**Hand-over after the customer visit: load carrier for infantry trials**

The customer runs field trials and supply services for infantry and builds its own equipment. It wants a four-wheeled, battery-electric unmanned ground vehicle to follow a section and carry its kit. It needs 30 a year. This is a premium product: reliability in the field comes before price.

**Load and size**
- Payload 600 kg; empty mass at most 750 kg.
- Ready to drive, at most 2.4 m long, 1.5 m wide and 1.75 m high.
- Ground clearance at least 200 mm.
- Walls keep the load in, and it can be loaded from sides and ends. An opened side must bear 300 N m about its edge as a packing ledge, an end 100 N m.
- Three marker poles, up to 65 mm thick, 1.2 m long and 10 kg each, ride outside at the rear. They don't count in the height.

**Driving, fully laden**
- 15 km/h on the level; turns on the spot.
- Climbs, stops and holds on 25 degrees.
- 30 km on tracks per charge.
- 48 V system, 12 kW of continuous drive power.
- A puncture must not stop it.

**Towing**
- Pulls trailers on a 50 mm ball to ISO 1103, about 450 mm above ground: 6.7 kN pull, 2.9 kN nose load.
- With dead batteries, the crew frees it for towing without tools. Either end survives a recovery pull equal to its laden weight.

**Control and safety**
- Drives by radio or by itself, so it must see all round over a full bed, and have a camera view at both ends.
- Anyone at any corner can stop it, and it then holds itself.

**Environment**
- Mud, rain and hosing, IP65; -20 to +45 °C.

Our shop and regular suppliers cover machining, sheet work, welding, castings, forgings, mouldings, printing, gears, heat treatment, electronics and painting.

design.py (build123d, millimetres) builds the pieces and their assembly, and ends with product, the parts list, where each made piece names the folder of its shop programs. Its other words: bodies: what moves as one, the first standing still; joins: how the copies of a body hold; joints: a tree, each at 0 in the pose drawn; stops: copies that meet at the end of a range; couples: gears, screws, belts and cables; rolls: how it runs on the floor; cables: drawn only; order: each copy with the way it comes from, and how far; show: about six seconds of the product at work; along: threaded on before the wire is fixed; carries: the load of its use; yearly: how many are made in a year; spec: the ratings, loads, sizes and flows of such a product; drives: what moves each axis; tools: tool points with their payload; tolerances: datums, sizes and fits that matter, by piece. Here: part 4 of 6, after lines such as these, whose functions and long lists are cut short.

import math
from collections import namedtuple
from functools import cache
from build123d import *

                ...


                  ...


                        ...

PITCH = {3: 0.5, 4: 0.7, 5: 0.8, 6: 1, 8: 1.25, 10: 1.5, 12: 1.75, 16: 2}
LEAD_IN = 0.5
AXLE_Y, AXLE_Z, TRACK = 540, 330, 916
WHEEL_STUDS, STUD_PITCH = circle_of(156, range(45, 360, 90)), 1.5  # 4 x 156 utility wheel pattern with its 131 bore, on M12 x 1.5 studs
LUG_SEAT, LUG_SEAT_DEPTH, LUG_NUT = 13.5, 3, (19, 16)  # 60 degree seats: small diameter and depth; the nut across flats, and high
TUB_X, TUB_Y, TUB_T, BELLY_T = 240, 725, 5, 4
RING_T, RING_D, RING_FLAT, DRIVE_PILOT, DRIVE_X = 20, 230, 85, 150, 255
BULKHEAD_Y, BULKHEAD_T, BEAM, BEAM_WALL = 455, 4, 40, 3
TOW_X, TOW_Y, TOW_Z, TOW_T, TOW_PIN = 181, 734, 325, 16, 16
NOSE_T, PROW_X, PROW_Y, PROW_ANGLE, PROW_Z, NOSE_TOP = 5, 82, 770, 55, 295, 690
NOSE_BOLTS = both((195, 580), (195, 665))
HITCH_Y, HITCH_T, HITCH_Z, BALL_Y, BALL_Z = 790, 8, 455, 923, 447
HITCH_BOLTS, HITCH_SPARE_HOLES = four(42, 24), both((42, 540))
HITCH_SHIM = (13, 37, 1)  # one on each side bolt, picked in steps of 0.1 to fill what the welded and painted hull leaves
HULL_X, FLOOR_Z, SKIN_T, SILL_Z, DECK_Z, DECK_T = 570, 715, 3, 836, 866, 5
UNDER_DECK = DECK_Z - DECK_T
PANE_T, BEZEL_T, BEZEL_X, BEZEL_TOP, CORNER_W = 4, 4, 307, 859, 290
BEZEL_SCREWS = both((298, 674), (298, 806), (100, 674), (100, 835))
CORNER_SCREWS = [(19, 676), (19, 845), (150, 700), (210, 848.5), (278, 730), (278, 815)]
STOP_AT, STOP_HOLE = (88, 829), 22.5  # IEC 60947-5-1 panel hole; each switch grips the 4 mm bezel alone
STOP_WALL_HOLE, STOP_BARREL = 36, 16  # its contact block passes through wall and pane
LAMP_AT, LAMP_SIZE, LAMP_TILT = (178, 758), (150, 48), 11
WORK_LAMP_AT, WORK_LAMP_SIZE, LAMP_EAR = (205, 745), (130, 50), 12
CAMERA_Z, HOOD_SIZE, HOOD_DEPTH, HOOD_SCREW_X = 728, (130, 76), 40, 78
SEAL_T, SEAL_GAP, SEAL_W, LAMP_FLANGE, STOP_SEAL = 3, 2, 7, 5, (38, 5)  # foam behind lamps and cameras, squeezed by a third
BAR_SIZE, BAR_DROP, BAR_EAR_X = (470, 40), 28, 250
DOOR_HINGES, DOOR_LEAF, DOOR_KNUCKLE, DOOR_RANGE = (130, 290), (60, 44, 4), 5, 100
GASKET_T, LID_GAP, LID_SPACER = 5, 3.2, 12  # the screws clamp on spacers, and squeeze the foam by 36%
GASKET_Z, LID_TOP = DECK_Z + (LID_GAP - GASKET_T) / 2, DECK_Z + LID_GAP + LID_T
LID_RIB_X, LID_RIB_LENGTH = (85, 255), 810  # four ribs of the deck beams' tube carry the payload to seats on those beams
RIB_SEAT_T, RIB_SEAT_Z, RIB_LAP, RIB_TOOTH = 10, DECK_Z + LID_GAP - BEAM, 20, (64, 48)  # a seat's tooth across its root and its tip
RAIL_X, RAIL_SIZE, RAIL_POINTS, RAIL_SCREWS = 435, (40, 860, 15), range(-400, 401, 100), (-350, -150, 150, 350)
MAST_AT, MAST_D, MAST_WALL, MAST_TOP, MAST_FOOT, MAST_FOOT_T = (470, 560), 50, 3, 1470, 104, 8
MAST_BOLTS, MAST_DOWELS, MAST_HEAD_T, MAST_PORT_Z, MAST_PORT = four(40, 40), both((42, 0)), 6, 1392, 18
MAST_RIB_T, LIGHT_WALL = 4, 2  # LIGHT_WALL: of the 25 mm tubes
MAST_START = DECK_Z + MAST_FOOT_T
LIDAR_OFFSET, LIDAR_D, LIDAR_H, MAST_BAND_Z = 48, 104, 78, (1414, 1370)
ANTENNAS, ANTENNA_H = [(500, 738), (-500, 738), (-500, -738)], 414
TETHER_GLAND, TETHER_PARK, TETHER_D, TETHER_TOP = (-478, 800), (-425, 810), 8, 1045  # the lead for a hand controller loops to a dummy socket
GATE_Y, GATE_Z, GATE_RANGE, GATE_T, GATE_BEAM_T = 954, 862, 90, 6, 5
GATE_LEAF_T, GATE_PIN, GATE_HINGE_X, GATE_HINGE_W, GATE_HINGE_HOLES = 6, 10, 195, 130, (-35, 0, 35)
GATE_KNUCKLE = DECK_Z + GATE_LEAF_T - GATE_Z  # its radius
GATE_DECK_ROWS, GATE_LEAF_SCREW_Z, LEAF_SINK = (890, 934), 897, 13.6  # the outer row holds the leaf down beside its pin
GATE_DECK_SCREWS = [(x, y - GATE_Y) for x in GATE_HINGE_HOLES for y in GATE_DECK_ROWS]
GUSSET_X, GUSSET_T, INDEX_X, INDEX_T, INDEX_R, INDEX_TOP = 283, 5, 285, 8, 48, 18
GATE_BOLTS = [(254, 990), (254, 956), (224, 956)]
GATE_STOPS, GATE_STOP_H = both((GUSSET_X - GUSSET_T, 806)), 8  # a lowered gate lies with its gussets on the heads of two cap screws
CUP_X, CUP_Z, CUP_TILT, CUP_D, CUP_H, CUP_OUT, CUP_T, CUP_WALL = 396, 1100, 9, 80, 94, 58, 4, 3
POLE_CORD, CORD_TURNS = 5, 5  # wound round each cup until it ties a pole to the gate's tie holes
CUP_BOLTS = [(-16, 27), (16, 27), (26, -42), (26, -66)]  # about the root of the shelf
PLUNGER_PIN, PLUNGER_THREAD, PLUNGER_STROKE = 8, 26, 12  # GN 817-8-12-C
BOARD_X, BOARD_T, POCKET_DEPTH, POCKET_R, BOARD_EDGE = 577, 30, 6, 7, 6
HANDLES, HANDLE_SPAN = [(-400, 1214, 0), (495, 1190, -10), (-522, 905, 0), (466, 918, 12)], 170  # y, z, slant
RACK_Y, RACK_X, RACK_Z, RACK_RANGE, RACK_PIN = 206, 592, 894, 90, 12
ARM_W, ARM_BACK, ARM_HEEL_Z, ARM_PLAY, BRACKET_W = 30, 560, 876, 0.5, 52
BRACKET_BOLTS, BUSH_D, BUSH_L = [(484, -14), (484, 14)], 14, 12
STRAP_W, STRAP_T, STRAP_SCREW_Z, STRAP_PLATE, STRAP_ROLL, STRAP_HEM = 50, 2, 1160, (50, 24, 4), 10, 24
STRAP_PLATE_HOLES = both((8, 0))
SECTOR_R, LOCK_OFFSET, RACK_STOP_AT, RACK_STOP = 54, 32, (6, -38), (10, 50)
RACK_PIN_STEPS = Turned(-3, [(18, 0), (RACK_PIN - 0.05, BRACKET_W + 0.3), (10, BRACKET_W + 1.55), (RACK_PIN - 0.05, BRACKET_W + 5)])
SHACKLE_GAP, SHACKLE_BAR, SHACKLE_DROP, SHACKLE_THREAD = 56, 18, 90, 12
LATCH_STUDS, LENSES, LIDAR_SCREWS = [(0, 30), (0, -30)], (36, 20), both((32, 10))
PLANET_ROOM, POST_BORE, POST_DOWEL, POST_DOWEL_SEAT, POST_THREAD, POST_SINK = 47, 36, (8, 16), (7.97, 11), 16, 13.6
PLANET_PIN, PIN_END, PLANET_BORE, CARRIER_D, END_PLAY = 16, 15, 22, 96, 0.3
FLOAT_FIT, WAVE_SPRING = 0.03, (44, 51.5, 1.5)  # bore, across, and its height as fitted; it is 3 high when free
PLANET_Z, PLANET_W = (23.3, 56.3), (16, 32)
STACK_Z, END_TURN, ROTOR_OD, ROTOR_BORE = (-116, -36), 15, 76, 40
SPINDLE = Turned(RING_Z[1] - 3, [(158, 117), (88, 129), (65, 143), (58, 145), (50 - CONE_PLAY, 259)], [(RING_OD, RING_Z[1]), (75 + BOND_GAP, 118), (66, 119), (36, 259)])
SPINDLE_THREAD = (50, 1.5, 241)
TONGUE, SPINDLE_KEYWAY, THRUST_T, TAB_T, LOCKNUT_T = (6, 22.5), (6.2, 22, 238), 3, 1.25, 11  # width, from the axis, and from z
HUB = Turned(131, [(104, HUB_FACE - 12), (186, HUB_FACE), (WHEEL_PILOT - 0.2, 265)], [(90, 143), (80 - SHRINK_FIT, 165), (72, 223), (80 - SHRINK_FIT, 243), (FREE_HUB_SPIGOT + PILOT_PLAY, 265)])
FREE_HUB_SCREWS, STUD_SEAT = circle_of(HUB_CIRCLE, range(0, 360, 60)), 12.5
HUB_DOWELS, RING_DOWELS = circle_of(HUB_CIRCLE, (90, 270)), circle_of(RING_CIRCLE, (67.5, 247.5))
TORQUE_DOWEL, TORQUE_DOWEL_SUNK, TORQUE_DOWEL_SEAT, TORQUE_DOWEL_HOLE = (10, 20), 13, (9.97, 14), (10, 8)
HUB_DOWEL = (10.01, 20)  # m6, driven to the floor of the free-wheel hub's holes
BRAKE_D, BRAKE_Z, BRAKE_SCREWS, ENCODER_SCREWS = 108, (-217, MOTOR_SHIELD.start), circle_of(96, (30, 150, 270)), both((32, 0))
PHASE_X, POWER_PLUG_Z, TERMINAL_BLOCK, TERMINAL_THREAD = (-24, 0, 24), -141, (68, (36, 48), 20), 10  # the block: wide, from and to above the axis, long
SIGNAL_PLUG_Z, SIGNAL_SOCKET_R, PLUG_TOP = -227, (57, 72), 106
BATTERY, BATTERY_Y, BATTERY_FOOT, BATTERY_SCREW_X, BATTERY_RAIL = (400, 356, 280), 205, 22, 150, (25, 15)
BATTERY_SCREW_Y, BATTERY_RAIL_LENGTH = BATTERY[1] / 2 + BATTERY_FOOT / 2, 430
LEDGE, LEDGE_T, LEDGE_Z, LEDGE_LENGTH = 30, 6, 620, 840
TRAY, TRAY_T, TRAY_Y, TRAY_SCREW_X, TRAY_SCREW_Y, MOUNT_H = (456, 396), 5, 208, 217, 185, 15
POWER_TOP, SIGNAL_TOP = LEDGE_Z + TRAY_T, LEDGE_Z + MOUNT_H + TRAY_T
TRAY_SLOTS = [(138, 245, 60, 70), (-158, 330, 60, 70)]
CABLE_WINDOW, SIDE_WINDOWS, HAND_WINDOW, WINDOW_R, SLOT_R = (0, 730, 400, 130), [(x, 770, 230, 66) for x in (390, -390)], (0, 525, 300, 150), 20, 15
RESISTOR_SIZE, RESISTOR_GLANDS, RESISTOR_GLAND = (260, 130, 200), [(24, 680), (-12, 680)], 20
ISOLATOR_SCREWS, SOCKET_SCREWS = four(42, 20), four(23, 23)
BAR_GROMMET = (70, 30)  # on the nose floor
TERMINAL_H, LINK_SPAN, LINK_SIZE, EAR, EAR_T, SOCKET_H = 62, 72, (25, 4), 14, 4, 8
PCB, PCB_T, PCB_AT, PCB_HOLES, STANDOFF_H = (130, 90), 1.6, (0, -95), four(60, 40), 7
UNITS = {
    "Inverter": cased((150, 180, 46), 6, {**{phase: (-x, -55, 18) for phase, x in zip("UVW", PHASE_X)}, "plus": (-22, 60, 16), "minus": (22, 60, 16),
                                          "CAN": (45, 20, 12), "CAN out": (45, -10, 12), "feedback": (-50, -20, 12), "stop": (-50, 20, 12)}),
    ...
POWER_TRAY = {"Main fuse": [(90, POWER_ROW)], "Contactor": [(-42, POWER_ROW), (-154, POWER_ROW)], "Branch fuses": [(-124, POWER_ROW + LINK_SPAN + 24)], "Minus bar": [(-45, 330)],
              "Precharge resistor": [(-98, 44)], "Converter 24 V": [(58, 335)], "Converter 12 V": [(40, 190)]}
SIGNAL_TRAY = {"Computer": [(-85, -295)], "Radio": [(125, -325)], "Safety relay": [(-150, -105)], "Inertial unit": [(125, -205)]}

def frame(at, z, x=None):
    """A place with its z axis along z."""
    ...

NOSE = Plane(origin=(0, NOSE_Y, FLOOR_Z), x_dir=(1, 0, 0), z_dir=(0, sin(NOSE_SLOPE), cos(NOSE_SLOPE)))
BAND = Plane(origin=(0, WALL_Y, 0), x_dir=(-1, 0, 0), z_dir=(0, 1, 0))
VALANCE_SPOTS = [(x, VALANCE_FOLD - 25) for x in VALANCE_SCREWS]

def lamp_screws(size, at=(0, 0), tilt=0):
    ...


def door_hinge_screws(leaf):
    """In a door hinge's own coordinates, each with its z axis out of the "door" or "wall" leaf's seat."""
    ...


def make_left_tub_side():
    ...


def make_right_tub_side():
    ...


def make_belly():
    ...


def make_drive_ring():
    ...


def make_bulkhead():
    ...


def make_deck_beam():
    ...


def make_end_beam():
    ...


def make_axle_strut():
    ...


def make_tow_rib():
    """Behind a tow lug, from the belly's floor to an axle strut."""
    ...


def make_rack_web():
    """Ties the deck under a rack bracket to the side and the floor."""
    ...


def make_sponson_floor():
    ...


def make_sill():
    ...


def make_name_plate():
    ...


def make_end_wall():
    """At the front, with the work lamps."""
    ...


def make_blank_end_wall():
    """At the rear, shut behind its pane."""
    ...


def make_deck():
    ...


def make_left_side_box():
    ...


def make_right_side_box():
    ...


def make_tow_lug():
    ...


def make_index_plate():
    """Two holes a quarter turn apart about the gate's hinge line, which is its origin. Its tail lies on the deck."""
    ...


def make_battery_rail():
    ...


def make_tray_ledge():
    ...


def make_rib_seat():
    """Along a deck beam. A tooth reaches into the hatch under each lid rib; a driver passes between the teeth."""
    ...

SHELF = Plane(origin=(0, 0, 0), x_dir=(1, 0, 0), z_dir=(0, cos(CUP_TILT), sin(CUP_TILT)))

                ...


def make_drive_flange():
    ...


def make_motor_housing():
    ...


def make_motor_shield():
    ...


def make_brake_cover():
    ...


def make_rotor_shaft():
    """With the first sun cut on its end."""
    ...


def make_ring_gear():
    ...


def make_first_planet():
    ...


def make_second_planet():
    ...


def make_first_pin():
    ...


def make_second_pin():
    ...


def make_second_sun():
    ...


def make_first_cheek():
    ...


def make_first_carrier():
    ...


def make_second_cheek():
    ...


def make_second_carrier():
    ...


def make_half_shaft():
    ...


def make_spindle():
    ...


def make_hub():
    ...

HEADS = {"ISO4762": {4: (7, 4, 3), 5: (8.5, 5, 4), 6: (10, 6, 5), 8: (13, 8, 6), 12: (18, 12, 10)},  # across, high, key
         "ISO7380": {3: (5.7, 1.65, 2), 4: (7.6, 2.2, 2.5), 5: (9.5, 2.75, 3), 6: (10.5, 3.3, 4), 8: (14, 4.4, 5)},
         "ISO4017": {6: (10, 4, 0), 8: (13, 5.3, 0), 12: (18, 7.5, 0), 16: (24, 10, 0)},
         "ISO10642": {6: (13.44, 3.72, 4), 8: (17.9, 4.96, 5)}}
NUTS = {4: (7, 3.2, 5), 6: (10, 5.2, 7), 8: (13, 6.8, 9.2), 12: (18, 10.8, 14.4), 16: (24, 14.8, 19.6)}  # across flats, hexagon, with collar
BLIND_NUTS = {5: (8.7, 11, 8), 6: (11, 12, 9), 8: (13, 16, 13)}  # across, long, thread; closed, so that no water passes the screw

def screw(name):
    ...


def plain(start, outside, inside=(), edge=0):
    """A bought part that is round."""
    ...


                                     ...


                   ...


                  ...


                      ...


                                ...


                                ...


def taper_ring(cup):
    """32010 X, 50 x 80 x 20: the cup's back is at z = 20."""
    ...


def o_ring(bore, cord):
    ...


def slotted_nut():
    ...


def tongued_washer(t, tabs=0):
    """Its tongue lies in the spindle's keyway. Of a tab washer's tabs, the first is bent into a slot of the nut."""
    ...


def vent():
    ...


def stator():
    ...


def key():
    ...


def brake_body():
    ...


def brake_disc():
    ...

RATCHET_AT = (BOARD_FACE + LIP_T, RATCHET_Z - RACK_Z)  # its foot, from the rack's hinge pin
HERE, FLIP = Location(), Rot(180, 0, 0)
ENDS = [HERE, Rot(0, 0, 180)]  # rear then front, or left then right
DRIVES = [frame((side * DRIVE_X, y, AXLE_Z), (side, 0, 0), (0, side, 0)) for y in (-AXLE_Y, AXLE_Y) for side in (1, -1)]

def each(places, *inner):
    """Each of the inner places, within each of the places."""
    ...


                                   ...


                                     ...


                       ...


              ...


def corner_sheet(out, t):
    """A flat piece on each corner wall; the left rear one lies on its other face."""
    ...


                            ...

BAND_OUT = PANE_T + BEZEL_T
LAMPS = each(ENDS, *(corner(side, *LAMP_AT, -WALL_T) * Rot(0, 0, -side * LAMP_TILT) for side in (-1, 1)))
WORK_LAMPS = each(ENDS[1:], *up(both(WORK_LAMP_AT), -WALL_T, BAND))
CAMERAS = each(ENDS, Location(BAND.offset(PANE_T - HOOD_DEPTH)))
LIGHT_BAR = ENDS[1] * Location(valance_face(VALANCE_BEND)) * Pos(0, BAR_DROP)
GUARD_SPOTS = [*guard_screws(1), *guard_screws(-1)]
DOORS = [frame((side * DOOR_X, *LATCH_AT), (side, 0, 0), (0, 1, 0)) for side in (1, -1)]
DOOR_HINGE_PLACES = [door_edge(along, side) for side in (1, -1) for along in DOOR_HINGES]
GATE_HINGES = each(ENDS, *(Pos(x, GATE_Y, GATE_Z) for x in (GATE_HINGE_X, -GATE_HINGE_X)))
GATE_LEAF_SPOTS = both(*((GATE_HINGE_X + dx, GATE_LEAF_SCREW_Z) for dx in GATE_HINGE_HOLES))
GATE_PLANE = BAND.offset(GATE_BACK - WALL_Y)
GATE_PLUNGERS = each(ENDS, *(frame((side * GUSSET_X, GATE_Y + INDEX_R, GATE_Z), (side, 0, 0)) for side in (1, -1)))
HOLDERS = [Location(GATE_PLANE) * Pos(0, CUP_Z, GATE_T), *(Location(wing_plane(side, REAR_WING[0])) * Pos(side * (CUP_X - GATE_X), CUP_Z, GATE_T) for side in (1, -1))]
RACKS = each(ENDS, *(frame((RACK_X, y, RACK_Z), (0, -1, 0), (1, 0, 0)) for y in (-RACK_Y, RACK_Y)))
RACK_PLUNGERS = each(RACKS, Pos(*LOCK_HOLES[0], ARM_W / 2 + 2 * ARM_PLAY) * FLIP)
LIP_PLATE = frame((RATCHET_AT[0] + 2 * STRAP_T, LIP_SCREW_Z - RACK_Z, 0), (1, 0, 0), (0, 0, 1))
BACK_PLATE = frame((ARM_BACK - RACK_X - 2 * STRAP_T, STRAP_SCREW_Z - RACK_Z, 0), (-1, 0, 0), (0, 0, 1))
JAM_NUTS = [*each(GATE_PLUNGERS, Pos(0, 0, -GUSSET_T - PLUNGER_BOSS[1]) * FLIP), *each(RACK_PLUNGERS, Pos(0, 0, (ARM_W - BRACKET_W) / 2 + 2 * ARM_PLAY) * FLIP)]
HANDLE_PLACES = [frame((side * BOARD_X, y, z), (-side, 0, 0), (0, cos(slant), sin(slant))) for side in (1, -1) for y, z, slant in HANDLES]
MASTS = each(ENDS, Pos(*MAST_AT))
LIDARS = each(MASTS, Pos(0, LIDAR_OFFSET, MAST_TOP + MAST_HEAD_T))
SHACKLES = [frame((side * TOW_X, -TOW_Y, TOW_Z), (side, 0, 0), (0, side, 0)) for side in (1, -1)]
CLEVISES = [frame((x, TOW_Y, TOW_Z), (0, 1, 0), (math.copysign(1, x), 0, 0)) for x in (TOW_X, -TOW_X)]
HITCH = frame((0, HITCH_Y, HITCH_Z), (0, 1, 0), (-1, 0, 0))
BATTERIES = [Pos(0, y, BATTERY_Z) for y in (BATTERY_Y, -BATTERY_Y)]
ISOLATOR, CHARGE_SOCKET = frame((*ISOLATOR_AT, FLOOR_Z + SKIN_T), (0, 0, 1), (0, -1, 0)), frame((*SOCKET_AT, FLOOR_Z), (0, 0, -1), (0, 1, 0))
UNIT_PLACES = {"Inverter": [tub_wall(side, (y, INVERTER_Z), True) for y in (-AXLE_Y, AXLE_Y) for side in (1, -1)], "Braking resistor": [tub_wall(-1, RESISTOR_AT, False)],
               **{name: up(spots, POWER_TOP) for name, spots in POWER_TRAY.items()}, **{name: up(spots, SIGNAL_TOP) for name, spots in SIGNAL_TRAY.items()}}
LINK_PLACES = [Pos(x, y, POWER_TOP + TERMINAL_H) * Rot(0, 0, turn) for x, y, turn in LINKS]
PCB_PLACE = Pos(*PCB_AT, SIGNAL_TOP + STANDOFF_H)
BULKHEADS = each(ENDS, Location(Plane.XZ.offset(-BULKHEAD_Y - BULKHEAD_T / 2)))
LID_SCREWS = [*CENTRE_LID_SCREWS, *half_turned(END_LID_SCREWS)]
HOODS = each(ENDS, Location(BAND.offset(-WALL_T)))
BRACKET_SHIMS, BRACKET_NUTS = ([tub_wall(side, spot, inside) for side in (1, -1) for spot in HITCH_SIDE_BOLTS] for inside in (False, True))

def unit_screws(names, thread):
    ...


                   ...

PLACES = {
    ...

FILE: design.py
    "Tyre": axial(TRACK / 2 - DRIVE_X),
    "Wheel centre": axial(TRACK / 2 - DRIVE_X),
    "Free-wheel hub": DRIVES,
    "Free-wheel dial": DRIVES,
    "Hub dowel": in_drives(*up(HUB_DOWELS, top(HUB) + TORQUE_DOWEL_HOLE[1] - HUB_DOWEL[1])),
    "Hub screw": in_drives(*up(FREE_HUB_SCREWS, top(HUB) + 10)),
    # Electrics
    "Battery": BATTERIES,
    "Battery screw": each(BATTERIES, *up(four(BATTERY_SCREW_X, BATTERY_SCREW_Y), 6)),
    "Power tray": [Pos(0, 0, LEDGE_Z)],
    "Signal tray": [Pos(0, 0, LEDGE_Z + MOUNT_H)],
    "Copper link": LINK_PLACES,
    "Control board": [PCB_PLACE],
    "Inverter": UNIT_PLACES["Inverter"],
    "Main fuse": UNIT_PLACES["Main fuse"],
    "Contactor": UNIT_PLACES["Contactor"],
    "Branch fuses": UNIT_PLACES["Branch fuses"],
    "Minus bar": UNIT_PLACES["Minus bar"],
    "Precharge resistor": UNIT_PLACES["Precharge resistor"],
    "Converter 24 V": UNIT_PLACES["Converter 24 V"],
    "Converter 12 V": UNIT_PLACES["Converter 12 V"],
    "Computer": UNIT_PLACES["Computer"],
    "Radio": UNIT_PLACES["Radio"],
    "Safety relay": UNIT_PLACES["Safety relay"],
    "Inertial unit": UNIT_PLACES["Inertial unit"],
    "Braking resistor": UNIT_PLACES["Braking resistor"],
    "Isolator": [ISOLATOR],
    "Charge socket": [CHARGE_SOCKET],
    "Inverter screw": unit_screws(["Inverter"], 6),
    "Power screw M5": unit_screws(POWER_TRAY, 5),
    "Power screw M4": unit_screws(POWER_TRAY, 4),
    "Signal screw M5": unit_screws(SIGNAL_TRAY, 5),
    "Signal screw M4": unit_screws(SIGNAL_TRAY, 4),
    "Resistor screw": unit_screws(["Braking resistor"], 5),
    "Isolator screw": each([ISOLATOR], *down(ISOLATOR_SCREWS, -SKIN_T)),
    "Socket screw": each([CHARGE_SOCKET], *up(SOCKET_SCREWS, 5)),
    "Link screw": each(LINK_PLACES, *up(both((LINK_SPAN / 2, 0)), LINK_SIZE[1])),
    "Tray mount": up(tray_spots(-TRAY_Y), LEDGE_Z),
    "Tray screw": [*up(tray_spots(TRAY_Y), POWER_TOP), *up(tray_spots(-TRAY_Y), SIGNAL_TOP)],
    "Standoff": up(shifted(PCB_HOLES, PCB_AT), SIGNAL_TOP - TRAY_T),
    "Board screw": each([PCB_PLACE], *up(PCB_HOLES, PCB_T)),
    "Window trim": each(BULKHEADS, Pos(CABLE_WINDOW[:2])),
    "Hand window trim": each(BULKHEADS, Pos(HAND_WINDOW[:2])),
    "Side window trim": each(BULKHEADS, *(Pos(window[:2]) for window in SIDE_WINDOWS)),
    "Slot trim": up([slot[:2] for slot in TRAY_SLOTS], LEDGE_Z),
    # End bands
    "Front pane": [ENDS[1] * Location(BAND)],
    "Rear pane": [Location(BAND)],
    "Corner pane": corner_sheet(0, PANE_T),
    "Centre bezel": each(ENDS, Location(BAND.offset(PANE_T))),
    "Corner bezel": corner_sheet(PANE_T, BEZEL_T),
    "Bezel screw": [*each(ENDS, *up(BEZEL_SCREWS, BAND_OUT, BAND)), *on_corners(CORNER_SCREWS, BAND_OUT)],
    "Camera hood": HOODS,
    "Hood gasket": each(HOODS, Pos(0, 0, -SEAL_T)),
    "Camera gasket": each(CAMERAS, Pos(0, 0, -SEAL_T)),
    "Corner lamp gasket": each(LAMPS, Pos(0, 0, -SEAL_T)),
    "Work lamp gasket": each(WORK_LAMPS, Pos(0, 0, -SEAL_T)),
    "Stop seal": on_corners([STOP_AT], PANE_T / 2),
    "Camera": CAMERAS,
    "Camera screw": each(CAMERAS, *down(both((HOOD_SCREW_X, CAMERA_Z)), -5)),
    "Corner lamp": LAMPS,
    "Work lamp": WORK_LAMPS,
    "Lamp screw": [at for lamps, size in ((LAMPS, LAMP_SIZE), (WORK_LAMPS, WORK_LAMP_SIZE)) for at in each(lamps, *down(lamp_screws(size), -SEAL_GAP - LAMP_FLANGE))],
    "Stop button": on_corners([STOP_AT], BAND_OUT),
    "Stop contacts": on_corners([STOP_AT], PANE_T),
    "Light bar": [LIGHT_BAR],
    "Grommet": each(ENDS[1:], *up([BAR_GROMMET], 0, NOSE)),
    "Bar screw": each([LIGHT_BAR], *up(both((BAR_EAR_X, 0)), SKIN_T)),
    # Guards and towing gear
    "Mudguard": ENDS,
    "Mirrored mudguard": ENDS,
    "Front valance": ENDS[1:],
    "Rear valance": [HERE],
    "Guard screw": each(ENDS, *down([*GUARD_SPOTS, *VALANCE_SPOTS], -SKIN_T, NOSE)),
    "Nose plate": [HERE],
    "Nose bolt": up(NOSE_BOLTS, TUB_Y + NOSE_T, Plane.XZ),
    "Nose seal": down(NOSE_BOLTS, TUB_Y - BELLY_T, Plane.XZ),
    "Nose nut": down(NOSE_BOLTS, TUB_Y - BELLY_T - 1, Plane.XZ),
    "Hitch bracket": [HERE],
    "Hitch rib": [Pos(0, 0, HITCH_Z - HITCH_T / 2)],
    "Hitch": [HITCH],
    "Hitch bolt": each([HITCH], *up(HITCH_BOLTS, 16)),
    "Hitch nut": each([HITCH], *down(HITCH_BOLTS, -HITCH_T)),
    "Bracket shim": BRACKET_SHIMS,
    "Bracket bolt": each(BRACKET_SHIMS, Pos(0, 0, HITCH_SHIM[2] + HITCH_T)),
    "Bracket seal": BRACKET_NUTS,
    "Bracket nut": each(BRACKET_NUTS, Pos(0, 0, 1.5)),
    "Shackle": SHACKLES,
    "Shackle pin": SHACKLES,
    "Shackle spacer": each(SHACKLES, Pos(0, 0, TOW_T / 2 + 0.25), FLIP * Pos(0, 0, TOW_T / 2 + 0.25)),
    "Clevis": CLEVISES,
    "Rod end": each(CLEVISES, Pos(0, 0, 64)),
    "Clevis bolt": each(CLEVISES, frame((16, 0, 0), (1, 0, 0))),
    "Clevis nut": each(CLEVISES, frame((-16, 0, 0), (-1, 0, 0))),
    # Doors
    "Left door": [HERE],
    "Right door": [HERE],
    "Door hinge fixed": DOOR_HINGE_PLACES,
    "Door hinge leaf": DOOR_HINGE_PLACES,
    "Door nut": each(DOOR_HINGE_PLACES, *(at * Pos(0, 0, -SKIN_T) * FLIP for at in door_hinge_screws("door"))),
    "Door screw": each(DOOR_HINGE_PLACES, *(at * Pos(0, 0, DOOR_LEAF[2]) for at in door_hinge_screws("door"))),
    "Box screw": each(DOOR_HINGE_PLACES, *(at * Pos(0, 0, DOOR_LEAF[2]) for at in door_hinge_screws("wall"))),
    "Latch": DOORS,
    "Latch bolt": DOORS,
    "Latch stud": each(DOORS, *down(LATCH_STUDS)),
    "Latch nut": each(DOORS, *down(LATCH_STUDS, -SKIN_T - 3)),
    # Deck
    "Centre gasket": [Pos(0, 0, GASKET_Z)],
    "End gasket": each(ENDS, Pos(0, 0, GASKET_Z)),
    "Lid spacer": up(LID_SCREWS, DECK_Z),
    "Centre lid": [Pos(0, 0, DECK_Z + LID_GAP)],
    "End lid": each(ENDS, Pos(0, 0, DECK_Z + LID_GAP)),
    "Lid rib": each(ENDS, *(Pos(x, 0, RIB_SEAT_Z + BEAM / 2) * Rot(0, 0, 90) for x in LID_RIB_X)),
    "Lid screw": up(LID_SCREWS, LID_TOP),
    "Lashing rail": up(both((RAIL_X, 0)), DECK_Z),
    "Rail screw": up(both(*((RAIL_X, y) for y in RAIL_SCREWS)), DECK_Z + RAIL_SIZE[2]),
    "Antenna": up(ANTENNAS, DECK_Z),
    "Antenna cap": up(ANTENNAS, DECK_Z),
    "Antenna nut": down(ANTENNAS, UNDER_DECK),
    "Tether gland": up([TETHER_GLAND], DECK_Z),
    "Tether plug": up([TETHER_PARK], DECK_Z),
    # Masts
    "Mast foot": each(MASTS, Pos(0, 0, DECK_Z)),
    "Mast tube": each(MASTS, Pos(0, 0, MAST_START)),
    "Mast head": each(MASTS, Pos(0, 0, MAST_TOP)),
    "Mast rib": each(MASTS, Location(Plane.YZ) * Pos(MAST_D / 2, MAST_TOP, -MAST_RIB_T / 2)),
    "Deck grommet": each(MASTS, Pos(0, 0, UNDER_DECK)),
    "Port grommet": each(MASTS, Pos(0, 0, MAST_START)),
    "Mast dowel": each(MASTS, *up(MAST_DOWELS, UNDER_DECK)),
    "Mast screw": each(MASTS, *up(MAST_BOLTS, DECK_Z + MAST_FOOT_T)),
    "Mast band": [at * Pos(0, 0, z - 8) for at, z in zip(MASTS, MAST_BAND_Z)],
    "Rear lidar": LIDARS[0:1],
    "Rear lidar window": LIDARS[0:1],
    "Rear lidar cap": LIDARS[0:1],
    "Front lidar": LIDARS[1:2],
    "Front lidar window": LIDARS[1:2],
    "Front lidar cap": LIDARS[1:2],
    "Satellite antenna": LIDARS,
    "Lidar screw": each(LIDARS, *down(LIDAR_SCREWS, -MAST_HEAD_T)),
    # End gates
    "Rear gate": [HERE],
    "Front gate": ENDS[1:],
    "Gate beam": ENDS,
    "Gate gusset": ENDS,
    "Mirrored gate gusset": ENDS,
    "Gate bolt": each(ENDS, *up(both(*GATE_BOLTS), GATE_T + GUSSET_T, GATE_PLANE)),
    "Gate nut": each(ENDS, *down(both(*GATE_BOLTS), -GATE_BEAM_T, GATE_PLANE)),
    "Gate hinge fixed": GATE_HINGES,
    "Gate hinge leaf": GATE_HINGES,
    "Beam nut": each(ENDS, *down(GATE_LEAF_SPOTS, -GATE_BEAM_T, GATE_PLANE)),
    "Leaf screw": each(ENDS, *up(GATE_LEAF_SPOTS, GATE_LEAF_T, GATE_PLANE)),
    "Hinge screw": each(GATE_HINGES, *up(GATE_DECK_SCREWS, GATE_KNUCKLE - (LEAF_SINK - HEADS["ISO10642"][6][0]) / 2)),
    "Plunger boss": each(GATE_PLUNGERS, Pos(0, 0, -GUSSET_T) * FLIP),
    "Jam nut": JAM_NUTS,
    "Plunger": GATE_PLUNGERS,
    "Plunger pin": GATE_PLUNGERS,
    "Gate stop": each(ENDS, *up(GATE_STOPS, BAND_OUT, BAND)),
    "Holder shelf": HOLDERS,
    "Holder rib": HOLDERS,
    "Holder cup": each(HOLDERS, Location(SHELF) * Pos(0, -CUP_OUT - 8)),
    "Holder bolt": each(HOLDERS, *up(CUP_BOLTS, CUP_T)),
    "Holder nut": each(HOLDERS, *down(CUP_BOLTS, -GATE_T)),
    "Pole cord": each(HOLDERS, Location(SHELF) * Pos(0, -CUP_OUT - 8, CUP_H - 10 - CORD_TURNS * POLE_CORD)),
    # Side racks
    "Rack bracket": RACKS,
    "Rack arm": RACKS,
    "Rack pin": each(RACKS, Pos(0, 0, -BRACKET_W / 2)),
    "Rack stop": each(RACKS, Pos(*RACK_STOP_AT, -RACK_STOP[1] / 2)),
    "Rack lip": each(ENDS, *up(both((RACK_Y, 0)), BOARD_X + BOARD_T, Plane.YZ)),
    "Board": [Location(Plane.YZ.offset(x)) for x in (BOARD_X, -BOARD_X - BOARD_T)],
    "Rack bush": each(RACKS, Pos(0, 0, ARM_W / 2 - BUSH_L), FLIP * Pos(0, 0, ARM_W / 2 - BUSH_L)),
    "Rack clip": each(RACKS, Pos(0, 0, RACK_PIN_STEPS.outside[1][1] - BRACKET_W / 2)),
    "Rack plunger": RACK_PLUNGERS,
    "Rack plunger pin": RACK_PLUNGERS,
    "Rack screw": each(ENDS, *up([(x, y + dy) for y in (-RACK_Y, RACK_Y) for x, dy in BRACKET_BOLTS], ARM_HEEL_Z)),
    "Long strap": RACKS,
    "Short strap": RACKS,
    "Wear pad": RACKS,
    "Ratchet": each(RACKS, Pos(RATCHET_AT)),
    "Strap plate": each(RACKS, LIP_PLATE, BACK_PLATE),
    "Lip screw": each(RACKS, *each([LIP_PLATE], *up(STRAP_PLATE_HOLES, STRAP_PLATE[2]))),
    "Strap screw": each(RACKS, *each([BACK_PLATE], *up(STRAP_PLATE_HOLES, STRAP_PLATE[2]))),
    "Handle": HANDLE_PLACES,
    "Handle screw": each(HANDLE_PLACES, *up(both((HANDLE_SPAN / 2, 0)), 6)),
}

SHEET, BAR, GEAR_STEEL, SHAFT_STEEL = "aluminium 5052-H32", "aluminium 6061-T6", "case-hardening steel 16MnCr5", "alloy steel 42CrMo4"
TAN, BLACK, BRIGHT, ANODISED = "#b88c6e paint", "#1e1f21 paint", "#d9dce0 paint", "#232427 anodised aluminium"
STAINLESS, ZINC, BLACKENED, PLASTIC, RUBBER, SMOKE = "stainless steel", "zinc steel", "blackened steel", "black plastic", "black rubber", "#45484d plastic"


def made(folder, material, finish, **more): return {"folder": folder, "material": material, "finish": finish, **more}
def bought(name, finish, grams=None, **more): return {"bought": name, "finish": finish, **({"grams": grams} if grams else {}), **more}
def axial_thread(outside, d, z0, z1, pitch): return {**male(d, (0, 0, z0), (0, 0, z1), pitch), "male": outside}
def male(d, start, end, pitch=None): return {"male": True, "d": d, "pitch": pitch or PITCH[d], "from": list(start), "to": list(end)}
def female(d, start, end, pitch=None): return {**male(d, start, end, pitch), "male": False}
def blind_thread(d): return [female(d, (0, 0, -0.9), (0, 0, BLIND_NUTS[d][2]))]
def tapped(spots, d, z0, z1): return [female(d, (x, y, z0), (x, y, z1)) for x, y in spots]


PIECES = {
    # Hull
    "Left tub side": made("left_tub_side", SHEET, TAN),
    "Right tub side": made("right_tub_side", SHEET, TAN),
    "Belly": made("belly", SHEET, TAN),
    "Drive ring": made("drive_ring", BAR, TAN),
    "Bulkhead": made("bulkhead", SHEET, TAN),
    "Axle strut": made("axle_strut", BAR, TAN),
    "Tow rib": made("tow_rib", SHEET, TAN),
    "Rack web": made("rack_web", SHEET, TAN),
    "Battery rail": made("battery_rail", BAR, TAN),
    "Tray ledge": made("tray_ledge", BAR, TAN),
    "Sponson floor": made("sponson_floor", SHEET, TAN),
    "Left side box": made("left_side_box", SHEET, TAN),
    "Right side box": made("right_side_box", SHEET, TAN),
    "Tow lug": made("tow_lug", SHEET, TAN),
    "Sill": made("sill", SHEET, TAN),
    "Name plate": made("name_plate", SHEET, BLACK),
    "End wall": made("end_wall", SHEET, BLACK),
    "Blank end wall": made("blank_end_wall", SHEET, BLACK),
    "Deck beam": made("deck_beam", BAR, TAN),
    "Rib seat": made("rib_seat", SHEET, TAN),
    "End beam": made("end_beam", BAR, TAN),
    "Deck": made("deck", SHEET, TAN),
    "Index plate": made("index_plate", SHEET, TAN),
    "Deck nut M6": bought("blind self-clinching nut M6", STAINLESS, 7, threads=blind_thread(6)),
    "Deck nut M8": bought("blind self-clinching nut M8", STAINLESS, 11, threads=blind_thread(8)),
    "Floor nut": bought("blind self-clinching nut M6", STAINLESS, 7, threads=blind_thread(6)),
    "Inverter nut": bought("blind self-clinching nut M6", STAINLESS, 7, threads=blind_thread(6)),
    "Sill nut": bought("blind self-clinching nut M5", STAINLESS, 4, threads=blind_thread(5)),
    "Sill screw": bought("ISO7380 M5x10", BLACKENED),
    "Socket nut": bought("blind self-clinching nut M5", STAINLESS, 4, threads=blind_thread(5)),
    "Resistor nut": bought("blind self-clinching nut M5", STAINLESS, 4, threads=blind_thread(5)),
    "Vent": bought("membrane vent M12 x 1.5, IP67", PLASTIC, 3, threads=[axial_thread(True, 12, 0, -8, 1.5)]),
    "Box nut": bought("CLINCH M5", STAINLESS),
    # Wheel drives
    "Drive flange": made("drive_flange", BAR, ANODISED),
    "Motor housing": made("motor_housing", BAR, ANODISED),
    "Motor shield": made("motor_shield", BAR, "aluminium"),
    "Brake cover": made("brake_cover", BAR, ANODISED),
    "Rotor shaft": made("rotor_shaft", GEAR_STEEL, "steel"),
    "Ring gear": made("ring_gear", SHAFT_STEEL, "blackened steel"),
    "First planet": made("first_planet", GEAR_STEEL, "steel"),
    "Second planet": made("second_planet", GEAR_STEEL, "steel"),
    "First cheek": made("first_cheek", SHAFT_STEEL, "steel"),
    "First carrier": made("first_carrier", SHAFT_STEEL, "steel"),
    "Second cheek": made("second_cheek", SHAFT_STEEL, "steel"),
    "Second carrier": made("second_carrier", SHAFT_STEEL, "steel"),
    "Half shaft": made("half_shaft", SHAFT_STEEL, "steel"),
    "Second sun": made("second_sun", GEAR_STEEL, "steel"),
    "Spindle": made("spindle", SHAFT_STEEL, "blackened steel", threads=[male(SPINDLE_THREAD[0], (0, 0, top(SPINDLE)), (0, 0, SPINDLE_THREAD[2]), SPINDLE_THREAD[1])]),
    "Hub": made("hub", "aluminium 7075-T6", ANODISED),
    "Stator": bought("stator of a frameless brushless motor 126 x 80, 48 V 3 kW, 12 N m rated to 2400 rpm, 35 N m peak at 292 A, 4500 rpm at most, with three M8 terminals and winding thermistor", "copper", 5700,
                     threads=[female(8, (x, TERMINAL_BLOCK[1][1], POWER_PLUG_Z), (x, TERMINAL_BLOCK[1][1] - TERMINAL_THREAD, POWER_PLUG_Z)) for x in PHASE_X]),

    "Rotor": bought("magnet rotor of a frameless brushless motor 126 x 80", "steel", 1950),
    "Motor bearing inner": bought("deep groove ball bearing 6007-2RS C3", "steel", 50),
    "Motor bearing outer": bought("deep groove ball bearing 6007-2RS C3", "steel", 110),
    "Tail bearing inner": bought("BEARING 6205", "steel"),
    "Tail bearing outer": bought("BEARING 6205", "steel"),
    "Wave spring": bought("wave spring washer for a 52 mm bearing, 3 mm free, 150 N at 1.5 mm", "steel", 3),
    "Cheek bearing inner": bought("deep groove ball bearing 6808", "steel", 12),
    "Cheek bearing outer": bought("deep groove ball bearing 6808", "steel", 22),
    "Carrier bearing inner": bought("deep groove ball bearing 6009", "steel", 80),
    "Carrier bearing outer": bought("deep groove ball bearing 6009", "steel", 160),
    "Wheel bearing cone": bought("tapered roller bearing 32010 X", "steel", 250),
    "Wheel bearing cup": bought("tapered roller bearing 32010 X", "steel", 120),
    "Thrust washer": bought("hardened tongued washer 50 x 61 x 3", "steel", 23),
    "Tab washer": bought("tab washer DIN 5406 MB10", "steel", 16),
    "Bearing locknut": bought("slotted bearing nut DIN 981 KM10, M50 x 1.5", "steel", 140, threads=[female(50, (0, 0, 0), (0, 0, LOCKNUT_T), 1.5)]),
    "Hub seal": bought("cassette shaft seal 65 x 90 x 12", RUBBER, 70, material="rubber NBR"),
    "Motor seal": bought("radial shaft seal 35 x 47 x 7", RUBBER, 9, material="rubber FKM"),
    "Hull seal": bought("ORING 145x3", RUBBER),
    "First pin": made("first_pin", GEAR_STEEL, "steel"),
    "First needle cage": bought("needle roller cage K16 x 22 x 16", "steel", 13),
    "Second pin": made("second_pin", GEAR_STEEL, "steel"),
    "Second needle cage": bought("pair of needle roller cages K16 x 22 x 16", "steel", 26),
    "Post dowel": bought("ISO2338 8x16", "steel"),
    "Post screw": bought("ISO10642 M6x20", BLACKENED),
    "Brake key": bought("parallel key DIN 6885 A 6 x 6 x 18", "steel", 5),
    "Brake": bought("spring-applied brake 32 N m, 24 V 30 W release", "zinc steel", 2300, threads=tapped(ENCODER_SCREWS, 4, BRAKE_Z[0], BRAKE_Z[0] + 10)),
    "Brake disc": bought("spring-applied brake 32 N m, 24 V 30 W release", "steel", 260),
    "Encoder": bought("magnetic rotor encoder, 5 V, sine and cosine", PLASTIC, 40),
    "Encoder magnet": bought("magnetic rotor encoder, 5 V, sine and cosine", "steel", 12),
    "Breather": bought("breather and filler plug M8 x 1 taper", "brass", 8, threads=[axial_thread(True, 8, 0, -8, 1)]),
    "Drain plug": bought("taper plug DIN 906 M8 x 1", ZINC, 2, threads=[axial_thread(True, 8, 0, -8, 1)]),
    "Power socket": bought("insulated single-pole socket, 8 mm contact, 200 A rated, 350 A for a minute, M8 stud", "#e8731c plastic", 45, threads=[axial_thread(True, 8, TERMINAL_BLOCK[1][1], TERMINAL_BLOCK[1][1] - TERMINAL_THREAD + 2, PITCH[8])]),
    "Power plug": bought("keyed single-pole plug with latch and cord grip, 8 mm contact, 200 A rated, 350 A for a minute, for 35 mm2", "#e8731c plastic", 50),
    "Signal socket": bought("panel connector M12, 12 pins, 1.5 A, with a pigtail and plug", "nickel", 12, threads=[axial_thread(True, 12, SIGNAL_SOCKET_R[0] + 6, SIGNAL_SOCKET_R[0], 1.5), axial_thread(True, 12, SIGNAL_SOCKET_R[1] - 6, SIGNAL_SOCKET_R[1], 1)]),
    "Signal plug": bought("keyed cable connector M12, 12 pins, 1.5 A, with cord grip", PLASTIC, 18, threads=[axial_thread(False, 12, SIGNAL_SOCKET_R[1] - 5.5, SIGNAL_SOCKET_R[1], 1)]),
    "Resistor gland": bought("brass cable gland M20 x 1.5, IP68, for 8 to 13 mm", "nickel", 45, threads=[axial_thread(True, RESISTOR_GLAND, 0, -8, 1.5)]),
    "Housing screw": bought("ISO4762 M5x30", ZINC),
    "Cover screw": bought("ISO4762 M5x30", ZINC),
    "Brake screw": bought("ISO4762 M6x55", ZINC),
    "Encoder screw": bought("ISO4762 M4x10", ZINC),
    "Ring dowel": bought("ISO2338 10x20", "steel"),
    "Ring bolt": bought("ISO4762 M8x120", ZINC),
    "Drive bolt": bought("ISO4762 M12x35", ZINC),
    # Wheels
    "Wheel stud": bought("knurled wheel stud M12 x 1.5 x 36, class 10.9", ZINC, 45, threads=[male(12, (0, 0, 24), (0, 0, 1), STUD_PITCH)]),
    "Wheel nut": bought("wheel nut M12 x 1.5, 60 degree cone seat, class 10", ZINC, 22, threads=[axial_thread(False, 12, LUG_NUT[1] - LUG_SEAT_DEPTH, -LUG_SEAT_DEPTH, STUD_PITCH)]),
    "Tyre": bought("airless utility wheel 26 x 9 N14, 4 x 156, 330 kg at 60 km/h", "#2b2b2c rubber", 16000, material="rubber NR"),
    "Wheel centre": bought("airless utility wheel 26 x 9 N14, 4 x 156, 330 kg at 60 km/h", "#38393b paint", 7500, material="steel"),
    "Free-wheel hub": bought("manual free-wheel hub, 21-tooth spline, 6 x M8 and 2 dowels", "#4a4a4a paint", 1700),
    "Free-wheel dial": bought("manual free-wheel hub, 21-tooth spline, 6 x M8 and 2 dowels", "#d8584a plastic", 60),
    "Hub dowel": bought("ISO2338 10x20", "steel"),
    "Hub screw": bought("ISO4762 M8x25", ZINC),
    # Electrics
    "Battery": bought("LiFePO4 battery pack 51.2 V 120 Ah, 300 A peak, with BMS protection on CAN, fuse, thermistors, 400 W heater that the charger feeds first, keyed touch-proof plugs and lifting eyes", "#30353a paint", 60500),
    "Battery screw": bought("ISO4762 M8x20", ZINC),
    "Power tray": made("power_tray", SHEET, "aluminium"),
    "Signal tray": made("signal_tray", SHEET, "aluminium"),
    "Copper link": made("copper_link", "copper", "tin"),
    "Control board": made("control_board", "FR4", "green"),
    "Inverter": bought("brushless motor inverter 48 V, 100 A rated, 300 A peak, CAN, with two-channel safe torque off, and a switch for a brake that is fed from outside", "aluminium", 2000),
    "Main fuse": bought("fuse block 80 V: 300 A main, and behind it 63 A and 2 x 15 A", PLASTIC, 350, threads=tapped(UNITS["Main fuse"].terminals, 8, TERMINAL_H, TERMINAL_H - 16)),
    "Contactor": bought("contactor 500 A with mirror contact, coil 24 V 3 W", PLASTIC, 500, threads=tapped(UNITS["Contactor"].terminals, 8, TERMINAL_H, TERMINAL_H - 16)),
    "Branch fuses": bought("fuse block 80 V: 5 x 125 A", "#8c1d18 plastic", 700, threads=tapped(UNITS["Branch fuses"].terminals, 8, TERMINAL_H, TERMINAL_H - 16)),
    "Minus bar": bought("insulated busbar 500 A", PLASTIC, 600),
    "Precharge resistor": bought("precharge resistor 6.8 ohm 50 W", "gold", 50),
    "Converter 24 V": bought("isolated DC-DC converter 48 V to 24 V 400 W", "aluminium", 520),
    "Converter 12 V": bought("isolated DC-DC converter 48 V to 12 V 200 W", "aluminium", 480),
    "Computer": bought("rugged autonomy computer 12 V 60 W with Ethernet switch", "#25282c paint", 3200),
    "Radio": bought("mesh radio 12 V 15 W with radio stop", "#3d4a36 paint", 550),
    "Safety relay": bought("two-channel safety relay 24 V 3 W, with feedback loop and contact expansion, 6 A a contact", "#e2b714 plastic", 650),
    "Inertial unit": bought("inertial and satellite navigation unit 5 V 1 W", "#d2691e paint", 90),
    "Braking resistor": bought("fan-cooled braking resistor 0.27 ohm, 4 kW, 12 kW for 10 s, with chopper and thermal cut-out, 48 V, IP66", "aluminium", 7500),
    "Isolator": bought("battery isolator switch 500 A 60 V", "#b3261c plastic", 600, threads=tapped(ISOLATOR_SCREWS, 5, 0, 12)),
    "Charge socket": bought("sealed charging socket 60 V 60 A with cap", PLASTIC, 180),
    "Inverter screw": bought("ISO4762 M6x16", ZINC),
    "Power screw M5": bought("ISO4762 M5x10", ZINC),
    "Power screw M4": bought("ISO4762 M4x10", ZINC),
    "Signal screw M5": bought("ISO4762 M5x10", ZINC),
    "Signal screw M4": bought("ISO4762 M4x10", ZINC),
    "Resistor screw": bought("ISO4762 M5x16", STAINLESS),
    "Isolator screw": bought("ISO4762 M5x12", STAINLESS),
    "Socket screw": bought("ISO4762 M5x14", STAINLESS),
    "Link screw": bought("ISO4017 M8x16", ZINC),
    "Tray mount": bought("rubber-metal mount 20 x 15, M6 male and female", RUBBER, 14, threads=[male(6, (0, 0, 0), (0, 0, -8)), female(6, (0, 0, MOUNT_H), (0, 0, MOUNT_H - 8))]),
    "Tray screw": bought("ISO4762 M6x12", ZINC),
    "Standoff": bought("STANDOFF M3x12", ZINC),
    "Board screw": bought("ISO7380 M3x6", ZINC),
    "Window trim": bought("rubber edge trim, cut to length 1030 mm", RUBBER, 35, material="rubber EPDM"),
    "Hand window trim": bought("rubber edge trim, cut to length 870 mm", RUBBER, 30, material="rubber EPDM"),
    "Side window trim": bought("rubber edge trim, cut to length 560 mm", RUBBER, 19, material="rubber EPDM"),
    "Slot trim": bought("rubber edge trim, cut to length 235 mm", RUBBER, 8, material="rubber EPDM"),
    # End bands
    "Front pane": made("front_pane", "PC", SMOKE),
    "Rear pane": made("rear_pane", "PC", SMOKE),
    "Corner pane": made("corner_pane", "PC", SMOKE),
    "Centre bezel": made("centre_bezel", SHEET, BLACK),
    "Corner bezel": made("corner_bezel", SHEET, BLACK),
    "Bezel screw": bought("ISO7380 M5x16", STAINLESS),
    "Camera hood": made("camera_hood", "PA12", PLASTIC),
    "Hood gasket": made("hood_gasket", "foam", RUBBER),
    "Camera gasket": made("camera_gasket", "foam", RUBBER),
    "Corner lamp gasket": made("corner_lamp_gasket", "foam", RUBBER),
    "Work lamp gasket": made("work_lamp_gasket", "foam", RUBBER),
    "Stop seal": bought("ORING 38x5", RUBBER),
    "Camera": bought("colour and thermal camera module 12 V 5 W, Ethernet", "#1d2a22 paint", 380),
    "Camera screw": bought("ISO4762 M5x40", ZINC),
    "Corner lamp": bought("sealed LED lamp 24 V 8 W", "#b4b8be plastic", 220),
    "Work lamp": bought("sealed LED work lamp 24 V 12 W", "#dcdcd8 plastic", 240, inside="#1a1a1a plastic"),
    "Lamp screw": bought("ISO4762 M4x12", ZINC),
    "Stop button": bought("mushroom emergency stop switch 22 mm, 40 mm head", "#e0302c plastic", 35, threads=[male(22, (0, 0, -1), (0, 0, -STOP_BARREL), 1)]),
    "Stop contacts": bought("contact block with ring nut, 2 NC, 24 V 3 A", PLASTIC, 40, threads=[female(22, (0, 0, 0), (0, 0, -14), 1)]),
    "Light bar": bought("sealed LED light bar 24 V 40 W", "#e4e6e8 plastic", 800, threads=tapped(both((BAR_EAR_X, 0)), 5, 0, -8)),
    "Grommet": bought("cable grommet 4 x 10 x 3", RUBBER, 1, material="rubber EPDM"),
    "Bar screw": bought("ISO7380 M5x10", STAINLESS),
    # Guards and towing gear
    "Mudguard": made("mudguard", SHEET, TAN),
    "Mirrored mudguard": made("mirrored_mudguard", SHEET, TAN),
    "Front valance": made("front_valance", SHEET, TAN),
    "Rear valance": made("rear_valance", SHEET, TAN),
    "Guard screw": bought("ISO4762 M6x12", STAINLESS),
    "Nose plate": made("nose_plate", SHEET, TAN),
    "Nose bolt": bought("ISO7380 M8x20", STAINLESS),
    "Nose seal": bought("self-centring bonded seal washer M8", ZINC, 1),
    "Nose nut": bought("ISO7040 M8", STAINLESS),
    "Hitch bracket": made("hitch_bracket", "mild steel S235", TAN),
    "Hitch rib": made("hitch_rib", "mild steel S235", TAN),
    "Hitch": bought("combination pintle hook with 50 mm ball, 3.5 t", "#6d7074 paint", 5200),
    "Hitch bolt": bought("ISO4017 M12x40", ZINC),
    "Hitch nut": bought("nylon-insert nut ISO 7040 M12, full height, class 8", ZINC, 17, threads=[female(12, (0, 0, 0), (0, 0, NUTS[12][1]))]),
    "Bracket shim": bought("steel shim washer 13 x 37 x 1", ZINC, 7),
    "Bracket bolt": bought("ISO4017 M12x35", ZINC),
    "Bracket seal": bought("self-centring bonded seal washer M12", ZINC, 2),
    "Bracket nut": bought("nylon-insert nut ISO 7040 M12, full height, class 8", ZINC, 17, threads=[female(12, (0, 0, 0), (0, 0, NUTS[12][1]))]),
    "Shackle": bought("short dee shackle 18 mm, 56 mm wide, 2 t", "#3a3b3d paint", 740, threads=[female(SHACKLE_THREAD, (0, 0, -SHACKLE_GAP / 2), (0, 0, -SHACKLE_GAP / 2 - 24))]),
    "Shackle pin": bought("shackle shoulder pin 16 mm, M12", ZINC, 190, threads=[male(SHACKLE_THREAD, (0, 0, -SHACKLE_GAP / 2 - 26), (0, 0, -SHACKLE_GAP / 2))]),
    "Shackle spacer": made("shackle_spacer", BAR, BLACK),
    "Clevis": bought("clevis DIN 71752 G16 x 32", ZINC, 290, threads=[female(16, (0, 0, 64), (0, 0, 32))]),
    "Rod end": bought("male rod end M16 with jam nut", ZINC, 260, threads=[male(16, (0, 0, 0), (0, 0, -22))]),
    "Clevis bolt": bought("ISO4017 M16x55", ZINC),
    "Clevis nut": bought("ISO7040 M16", STAINLESS),
    # Doors
    "Left door": made("left_door", SHEET, TAN),
    "Right door": made("right_door", SHEET, TAN),
    "Door hinge fixed": bought("corner hinge 60 mm, 100 degree stop", BLACK, 60),
    "Door hinge leaf": bought("corner hinge 60 mm, 100 degree stop", BLACK, 50),
    "Door nut": bought("CLINCH M5", STAINLESS),
    "Door screw": bought("ISO7380 M5x10", STAINLESS),
    "Box screw": bought("ISO7380 M5x10", STAINLESS),
    "Latch": bought("flush spring slide latch", PLASTIC, 60),
    "Latch bolt": bought("flush spring slide latch", PLASTIC, 25),
    "Latch stud": bought("STUD M4x12", STAINLESS),
    "Latch nut": bought("ISO10511 M4", STAINLESS),
    # Deck
    "Centre gasket": made("centre_gasket", "foam", RUBBER),
    "End gasket": made("end_gasket", "foam", RUBBER),
    "Lid spacer": bought("spacer sleeve 6.6 x 12 x 3.2", "aluminium", 0.7),
    "Centre lid": made("centre_lid", SHEET, BRIGHT),
    "End lid": made("end_lid", SHEET, BRIGHT),
    "Lid rib": made("lid_rib", BAR, BRIGHT),
    "Lid screw": bought("ISO7380 M6x20", STAINLESS),
    "Lashing rail": made("lashing_rail", BAR, BRIGHT),
    "Rail screw": bought("ISO10642 M8x30", STAINLESS),
    "Antenna": bought("rod antenna 2.4 GHz, bulkhead mount M16", PLASTIC, 190, threads=[male(16, (0, 0, -2), (0, 0, -22))]),
    "Antenna cap": bought("push-on end cap 19 mm", "#e0403a plastic", 5),
    "Antenna nut": bought("ISO4035 M16", STAINLESS),
    "Tether gland": bought("cable gland M16 x 1.5, IP68, for 5 to 10 mm", PLASTIC, 8, threads=[axial_thread(True, 16, 0, -8, 1.5)]),
    "Tether plug": bought("sealed keyed plug, 8 pins, parked in its dummy socket M16 x 1.5", PLASTIC, 25, threads=[axial_thread(True, 16, 0, -8, 1.5)]),
    # Masts
    "Mast foot": made("mast_foot", SHEET, TAN),
    "Mast tube": made("mast_tube", BAR, TAN),
    "Mast head": made("mast_head", SHEET, TAN),
    "Mast rib": made("mast_rib", SHEET, TAN),
    "Deck grommet": bought("membrane cable grommet 30 x 5, pierced twice", RUBBER, 3, material="rubber EPDM"),
    "Port grommet": bought("membrane cable grommet 18 x 3, pierced twice", RUBBER, 1, material="rubber EPDM"),
    "Mast dowel": bought("ISO2338 6x12", STAINLESS),
    "Mast screw": bought("ISO4762 M8x25", STAINLESS),
    "Mast band": bought("hook-and-loop cable strap 16 mm", "black fabric", 6, material="fabric"),
    "Rear lidar": bought("16-beam lidar 12 V 8 W, tan", TAN, 330, threads=tapped(LIDAR_SCREWS, 6, 0, 12)),
    "Rear lidar window": bought("16-beam lidar 12 V 8 W, tan", "#12261f plastic", 350),
    "Rear lidar cap": bought("16-beam lidar 12 V 8 W, tan", TAN, 150),
    "Front lidar": bought("16-beam lidar 12 V 8 W", "#d5d8dc paint", 330, threads=tapped(LIDAR_SCREWS, 6, 0, 12)),
    "Front lidar window": bought("16-beam lidar 12 V 8 W", "#12261f plastic", 350),
    "Front lidar cap": bought("16-beam lidar 12 V 8 W", "#d5d8dc paint", 150),
    "Satellite antenna": bought("self-adhesive satellite antenna puck", "#7d8590 plastic", 50),
    "Lidar screw": bought("ISO4762 M6x16", STAINLESS),
    # End gates
    "Rear gate": made("rear_gate", SHEET, TAN),
    "Front gate": made("front_gate", SHEET, TAN),
    "Gate beam": made("gate_beam", SHEET, TAN),
    "Gate gusset": made("gate_gusset", SHEET, TAN),
    "Mirrored gate gusset": made("mirrored_gate_gusset", SHEET, TAN),
    "Gate bolt": bought("ISO4017 M8x25", STAINLESS),
    "Gate nut": bought("ISO7040 M8", STAINLESS),
    "Gate hinge fixed": bought("steel butt hinge 130 x 6, 10 mm pin", TAN, 610),
    "Gate hinge leaf": bought("steel butt hinge 130 x 6, 10 mm pin", TAN, 340),
    "Beam nut": bought("CLINCH M6", STAINLESS),
    "Leaf screw": bought("ISO7380 M6x16", BLACKENED),
    "Hinge screw": bought("ISO10642 M6x16", STAINLESS),
    "Plunger boss": made("plunger_boss", BAR, TAN),
    "Jam nut": bought("ISO4035 M16x1.5", STAINLESS),
    "Plunger": bought("spring indexing plunger with rest position, M16 x 1.5, pin 8, stroke 12", STAINLESS, 40, threads=[axial_thread(True, 16, -PLUNGER_THREAD, 0, 1.5)]),
    "Plunger pin": bought("spring indexing plunger with rest position, M16 x 1.5, pin 8, stroke 12", BLACKENED, 35),
    "Gate stop": bought("ISO4762 M8x16", BLACKENED),
    "Holder shelf": made("holder_shelf", SHEET, TAN),
    "Holder rib": made("holder_rib", SHEET, TAN),
    "Holder cup": made("holder_cup", BAR, TAN),
    "Holder bolt": bought("ISO4017 M6x20", STAINLESS),
    "Holder nut": bought("ISO7040 M6", STAINLESS),
    "Pole cord": bought("polyester cord 5 mm, cut to length 1.3 m", "black fabric", 22, material="fabric"),
    # Side racks
    "Rack bracket": made("rack_bracket", BAR, ANODISED),
    "Rack arm": made("rack_arm", BAR, ANODISED),
    "Rack pin": made("rack_pin", "stainless steel 303", STAINLESS),
    "Rack stop": bought("ISO2338 10x50", STAINLESS),
    "Rack lip": made("rack_lip", SHEET, ANODISED),
    "Board": made("board", "HDPE", "#b08468 plastic"),
    "Rack bush": bought("steel-backed PTFE plain bush 12 x 14 x 12", "tin", 3),
    "Rack clip": bought("DIN6799 10", STAINLESS),
    "Rack plunger": bought("spring indexing plunger with pull ring and rest position, M16 x 1.5, pin 8, stroke 12", STAINLESS, 40, threads=[axial_thread(True, 16, -PLUNGER_THREAD, 0, 1.5)]),
    "Rack plunger pin": bought("spring indexing plunger with pull ring and rest position, M16 x 1.5, pin 8, stroke 12", STAINLESS, 28),
    "Rack screw": bought("ISO4762 M8x25", STAINLESS),
    "Long strap": bought("polyester webbing band 50 mm, 20 kN, with a sewn eye and a doubled, corded end", "#303032 fabric", 45, material="fabric"),
    "Short strap": bought("polyester webbing band 50 mm, 20 kN, with a doubled, corded end", "#303032 fabric", 70, material="fabric"),
    "Wear pad": bought("webbing wear pad 50 mm", "#2aa0d8 fabric", 10, material="fabric"),
    "Ratchet": bought("ratchet buckle 50 mm, 20 kN", BLACK, 1100),
    "Strap plate": made("strap_plate", "mild steel S235", BLACK),
    "Lip screw": bought("ISO7380 M6x25", BLACKENED),
    "Strap screw": bought("ISO7380 M6x20", STAINLESS),
    "Handle": bought("steel-cored strap handle 170 mm", PLASTIC, 70),
    "Handle screw": bought("TAPPING 6.3x25", STAINLESS),
}

if __name__ == "__main__":
    assembly = Compound(children=[
        *[at * make_left_tub_side() for at in PLACES["Left tub side"]],  # Left tub side
        *[at * make_right_tub_side() for at in PLACES["Right tub side"]],  # Right tub side
        *[at * make_belly() for at in PLACES["Belly"]],  # Belly
        *[at * make_drive_ring() for at in PLACES["Drive ring"]],  # Drive ring
        *[at * make_bulkhead() for at in PLACES["Bulkhead"]],  # Bulkhead
        *[at * make_axle_strut() for at in PLACES["Axle strut"]],  # Axle strut
        *[at * make_tow_rib() for at in PLACES["Tow rib"]],  # Tow rib
        *[at * make_rack_web() for at in PLACES["Rack web"]],  # Rack web
        *[at * make_battery_rail() for at in PLACES["Battery rail"]],  # Battery rail
        *[at * make_tray_ledge() for at in PLACES["Tray ledge"]],  # Tray ledge
        *[at * make_sponson_floor() for at in PLACES["Sponson floor"]],  # Sponson floor
        *[at * make_left_side_box() for at in PLACES["Left side box"]],  # Left side box
        *[at * make_right_side_box() for at in PLACES["Right side box"]],  # Right side box
        *[at * make_tow_lug() for at in PLACES["Tow lug"]],  # Tow lug
        *[at * make_sill() for at in PLACES["Sill"]],  # Sill
        *[at * make_name_plate() for at in PLACES["Name plate"]],  # Name plate
        *[at * make_end_wall() for at in PLACES["End wall"]],  # End wall
        *[at * make_blank_end_wall() for at in PLACES["Blank end wall"]],  # Blank end wall
        *[at * make_deck_beam() for at in PLACES["Deck beam"]],  # Deck beam
        *[at * make_rib_seat() for at in PLACES["Rib seat"]],  # Rib seat
        *[at * make_end_beam() for at in PLACES["End beam"]],  # End beam
        *[at * make_deck() for at in PLACES["Deck"]],  # Deck
        *[at * make_index_plate() for at in PLACES["Index plate"]],  # Index plate
        *[at * blind_nut(6) for at in PLACES["Deck nut M6"]],  # Deck nut M6
        *[at * blind_nut(8) for at in PLACES["Deck nut M8"]],  # Deck nut M8
        *[at * blind_nut(6) for at in PLACES["Floor nut"]],  # Floor nut
        *[at * blind_nut(6) for at in PLACES["Inverter nut"]],  # Inverter nut
        *[at * blind_nut(5) for at in PLACES["Sill nut"]],  # Sill nut
        *[at * screw("ISO7380 M5x10") for at in PLACES["Sill screw"]],  # Sill screw
        *[at * blind_nut(5) for at in PLACES["Socket nut"]],  # Socket nut
        *[at * blind_nut(5) for at in PLACES["Resistor nut"]],  # Resistor nut
        *[at * vent() for at in PLACES["Vent"]],  # Vent
        *[at * clinch_nut(5) for at in PLACES["Box nut"]],  # Box nut
        *[at * make_drive_flange() for at in PLACES["Drive flange"]],  # Drive flange
        *[at * make_motor_housing() for at in PLACES["Motor housing"]],  # Motor housing
        *[at * make_motor_shield() for at in PLACES["Motor shield"]],  # Motor shield
        *[at * make_brake_cover() for at in PLACES["Brake cover"]],  # Brake cover
        *[at * make_rotor_shaft() for at in PLACES["Rotor shaft"]],  # Rotor shaft
        *[at * make_ring_gear() for at in PLACES["Ring gear"]],  # Ring gear
        *[at * make_first_planet() for at in PLACES["First planet"]],  # First planet
        *[at * make_second_planet() for at in PLACES["Second planet"]],  # Second planet
        *[at * make_first_cheek() for at in PLACES["First cheek"]],  # First cheek
        *[at * make_first_carrier() for at in PLACES["First carrier"]],  # First carrier
        *[at * make_second_cheek() for at in PLACES["Second cheek"]],  # Second cheek
        *[at * make_second_carrier() for at in PLACES["Second carrier"]],  # Second carrier
        *[at * make_half_shaft() for at in PLACES["Half shaft"]],  # Half shaft
        *[at * make_second_sun() for at in PLACES["Second sun"]],  # Second sun
        *[at * make_spindle() for at in PLACES["Spindle"]],  # Spindle
        *[at * make_hub() for at in PLACES["Hub"]],  # Hub
        *[at * stator() for at in PLACES["Stator"]],  # Stator
        *[at * plain(STACK_Z[0], ((ROTOR_OD, STACK_Z[1]),), ((ROTOR_BORE, STACK_Z[1]),), LEAD_IN) for at in PLACES["Rotor"]],  # Rotor
        *[at * inner_ring(35, 62, 14) for at in PLACES["Motor bearing inner"]],  # Motor bearing inner
        *[at * outer_ring(35, 62, 14) for at in PLACES["Motor bearing outer"]],  # Motor bearing outer
        *[at * inner_ring(25, 52, 15) for at in PLACES["Tail bearing inner"]],  # Tail bearing inner
        *[at * outer_ring(25, 52, 15) for at in PLACES["Tail bearing outer"]],  # Tail bearing outer
        *[at * sleeve(*WAVE_SPRING) for at in PLACES["Wave spring"]],  # Wave spring
        *[at * inner_ring(40, 52, 7) for at in PLACES["Cheek bearing inner"]],  # Cheek bearing inner
        *[at * outer_ring(40, 52, 7) for at in PLACES["Cheek bearing outer"]],  # Cheek bearing outer
        *[at * inner_ring(45, 75, 16) for at in PLACES["Carrier bearing inner"]],  # Carrier bearing inner
        *[at * outer_ring(45, 75, 16) for at in PLACES["Carrier bearing outer"]],  # Carrier bearing outer
        *[at * taper_ring(False) for at in PLACES["Wheel bearing cone"]],  # Wheel bearing cone
        *[at * taper_ring(True) for at in PLACES["Wheel bearing cup"]],  # Wheel bearing cup
        *[at * tongued_washer(THRUST_T) for at in PLACES["Thrust washer"]],  # Thrust washer
        *[at * tongued_washer(TAB_T, 13) for at in PLACES["Tab washer"]],  # Tab washer
        *[at * slotted_nut() for at in PLACES["Bearing locknut"]],  # Bearing locknut
        *[at * sleeve(65, 90, 12, LEAD_IN) for at in PLACES["Hub seal"]],  # Hub seal
        *[at * sleeve(35, 47, 7, LEAD_IN) for at in PLACES["Motor seal"]],  # Motor seal
        *[at * o_ring(145, 3) for at in PLACES["Hull seal"]],  # Hull seal
        *[at * make_first_pin() for at in PLACES["First pin"]],  # First pin
        *[at * sleeve(PLANET_PIN + 0.04, PLANET_BORE, PLANET_W[0]) for at in PLACES["First needle cage"]],  # First needle cage
        *[at * make_second_pin() for at in PLACES["Second pin"]],  # Second pin
        *[at * sleeve(PLANET_PIN + 0.04, PLANET_BORE, PLANET_W[1]) for at in PLACES["Second needle cage"]],  # Second needle cage
        *[at * dowel(*POST_DOWEL) for at in PLACES["Post dowel"]],  # Post dowel
        *[at * screw("ISO10642 M6x20") for at in PLACES["Post screw"]],  # Post screw
        *[at * key() for at in PLACES["Brake key"]],  # Brake key
        *[at * brake_body() for at in PLACES["Brake"]],  # Brake
        *[at * brake_disc() for at in PLACES["Brake disc"]],  # Brake disc
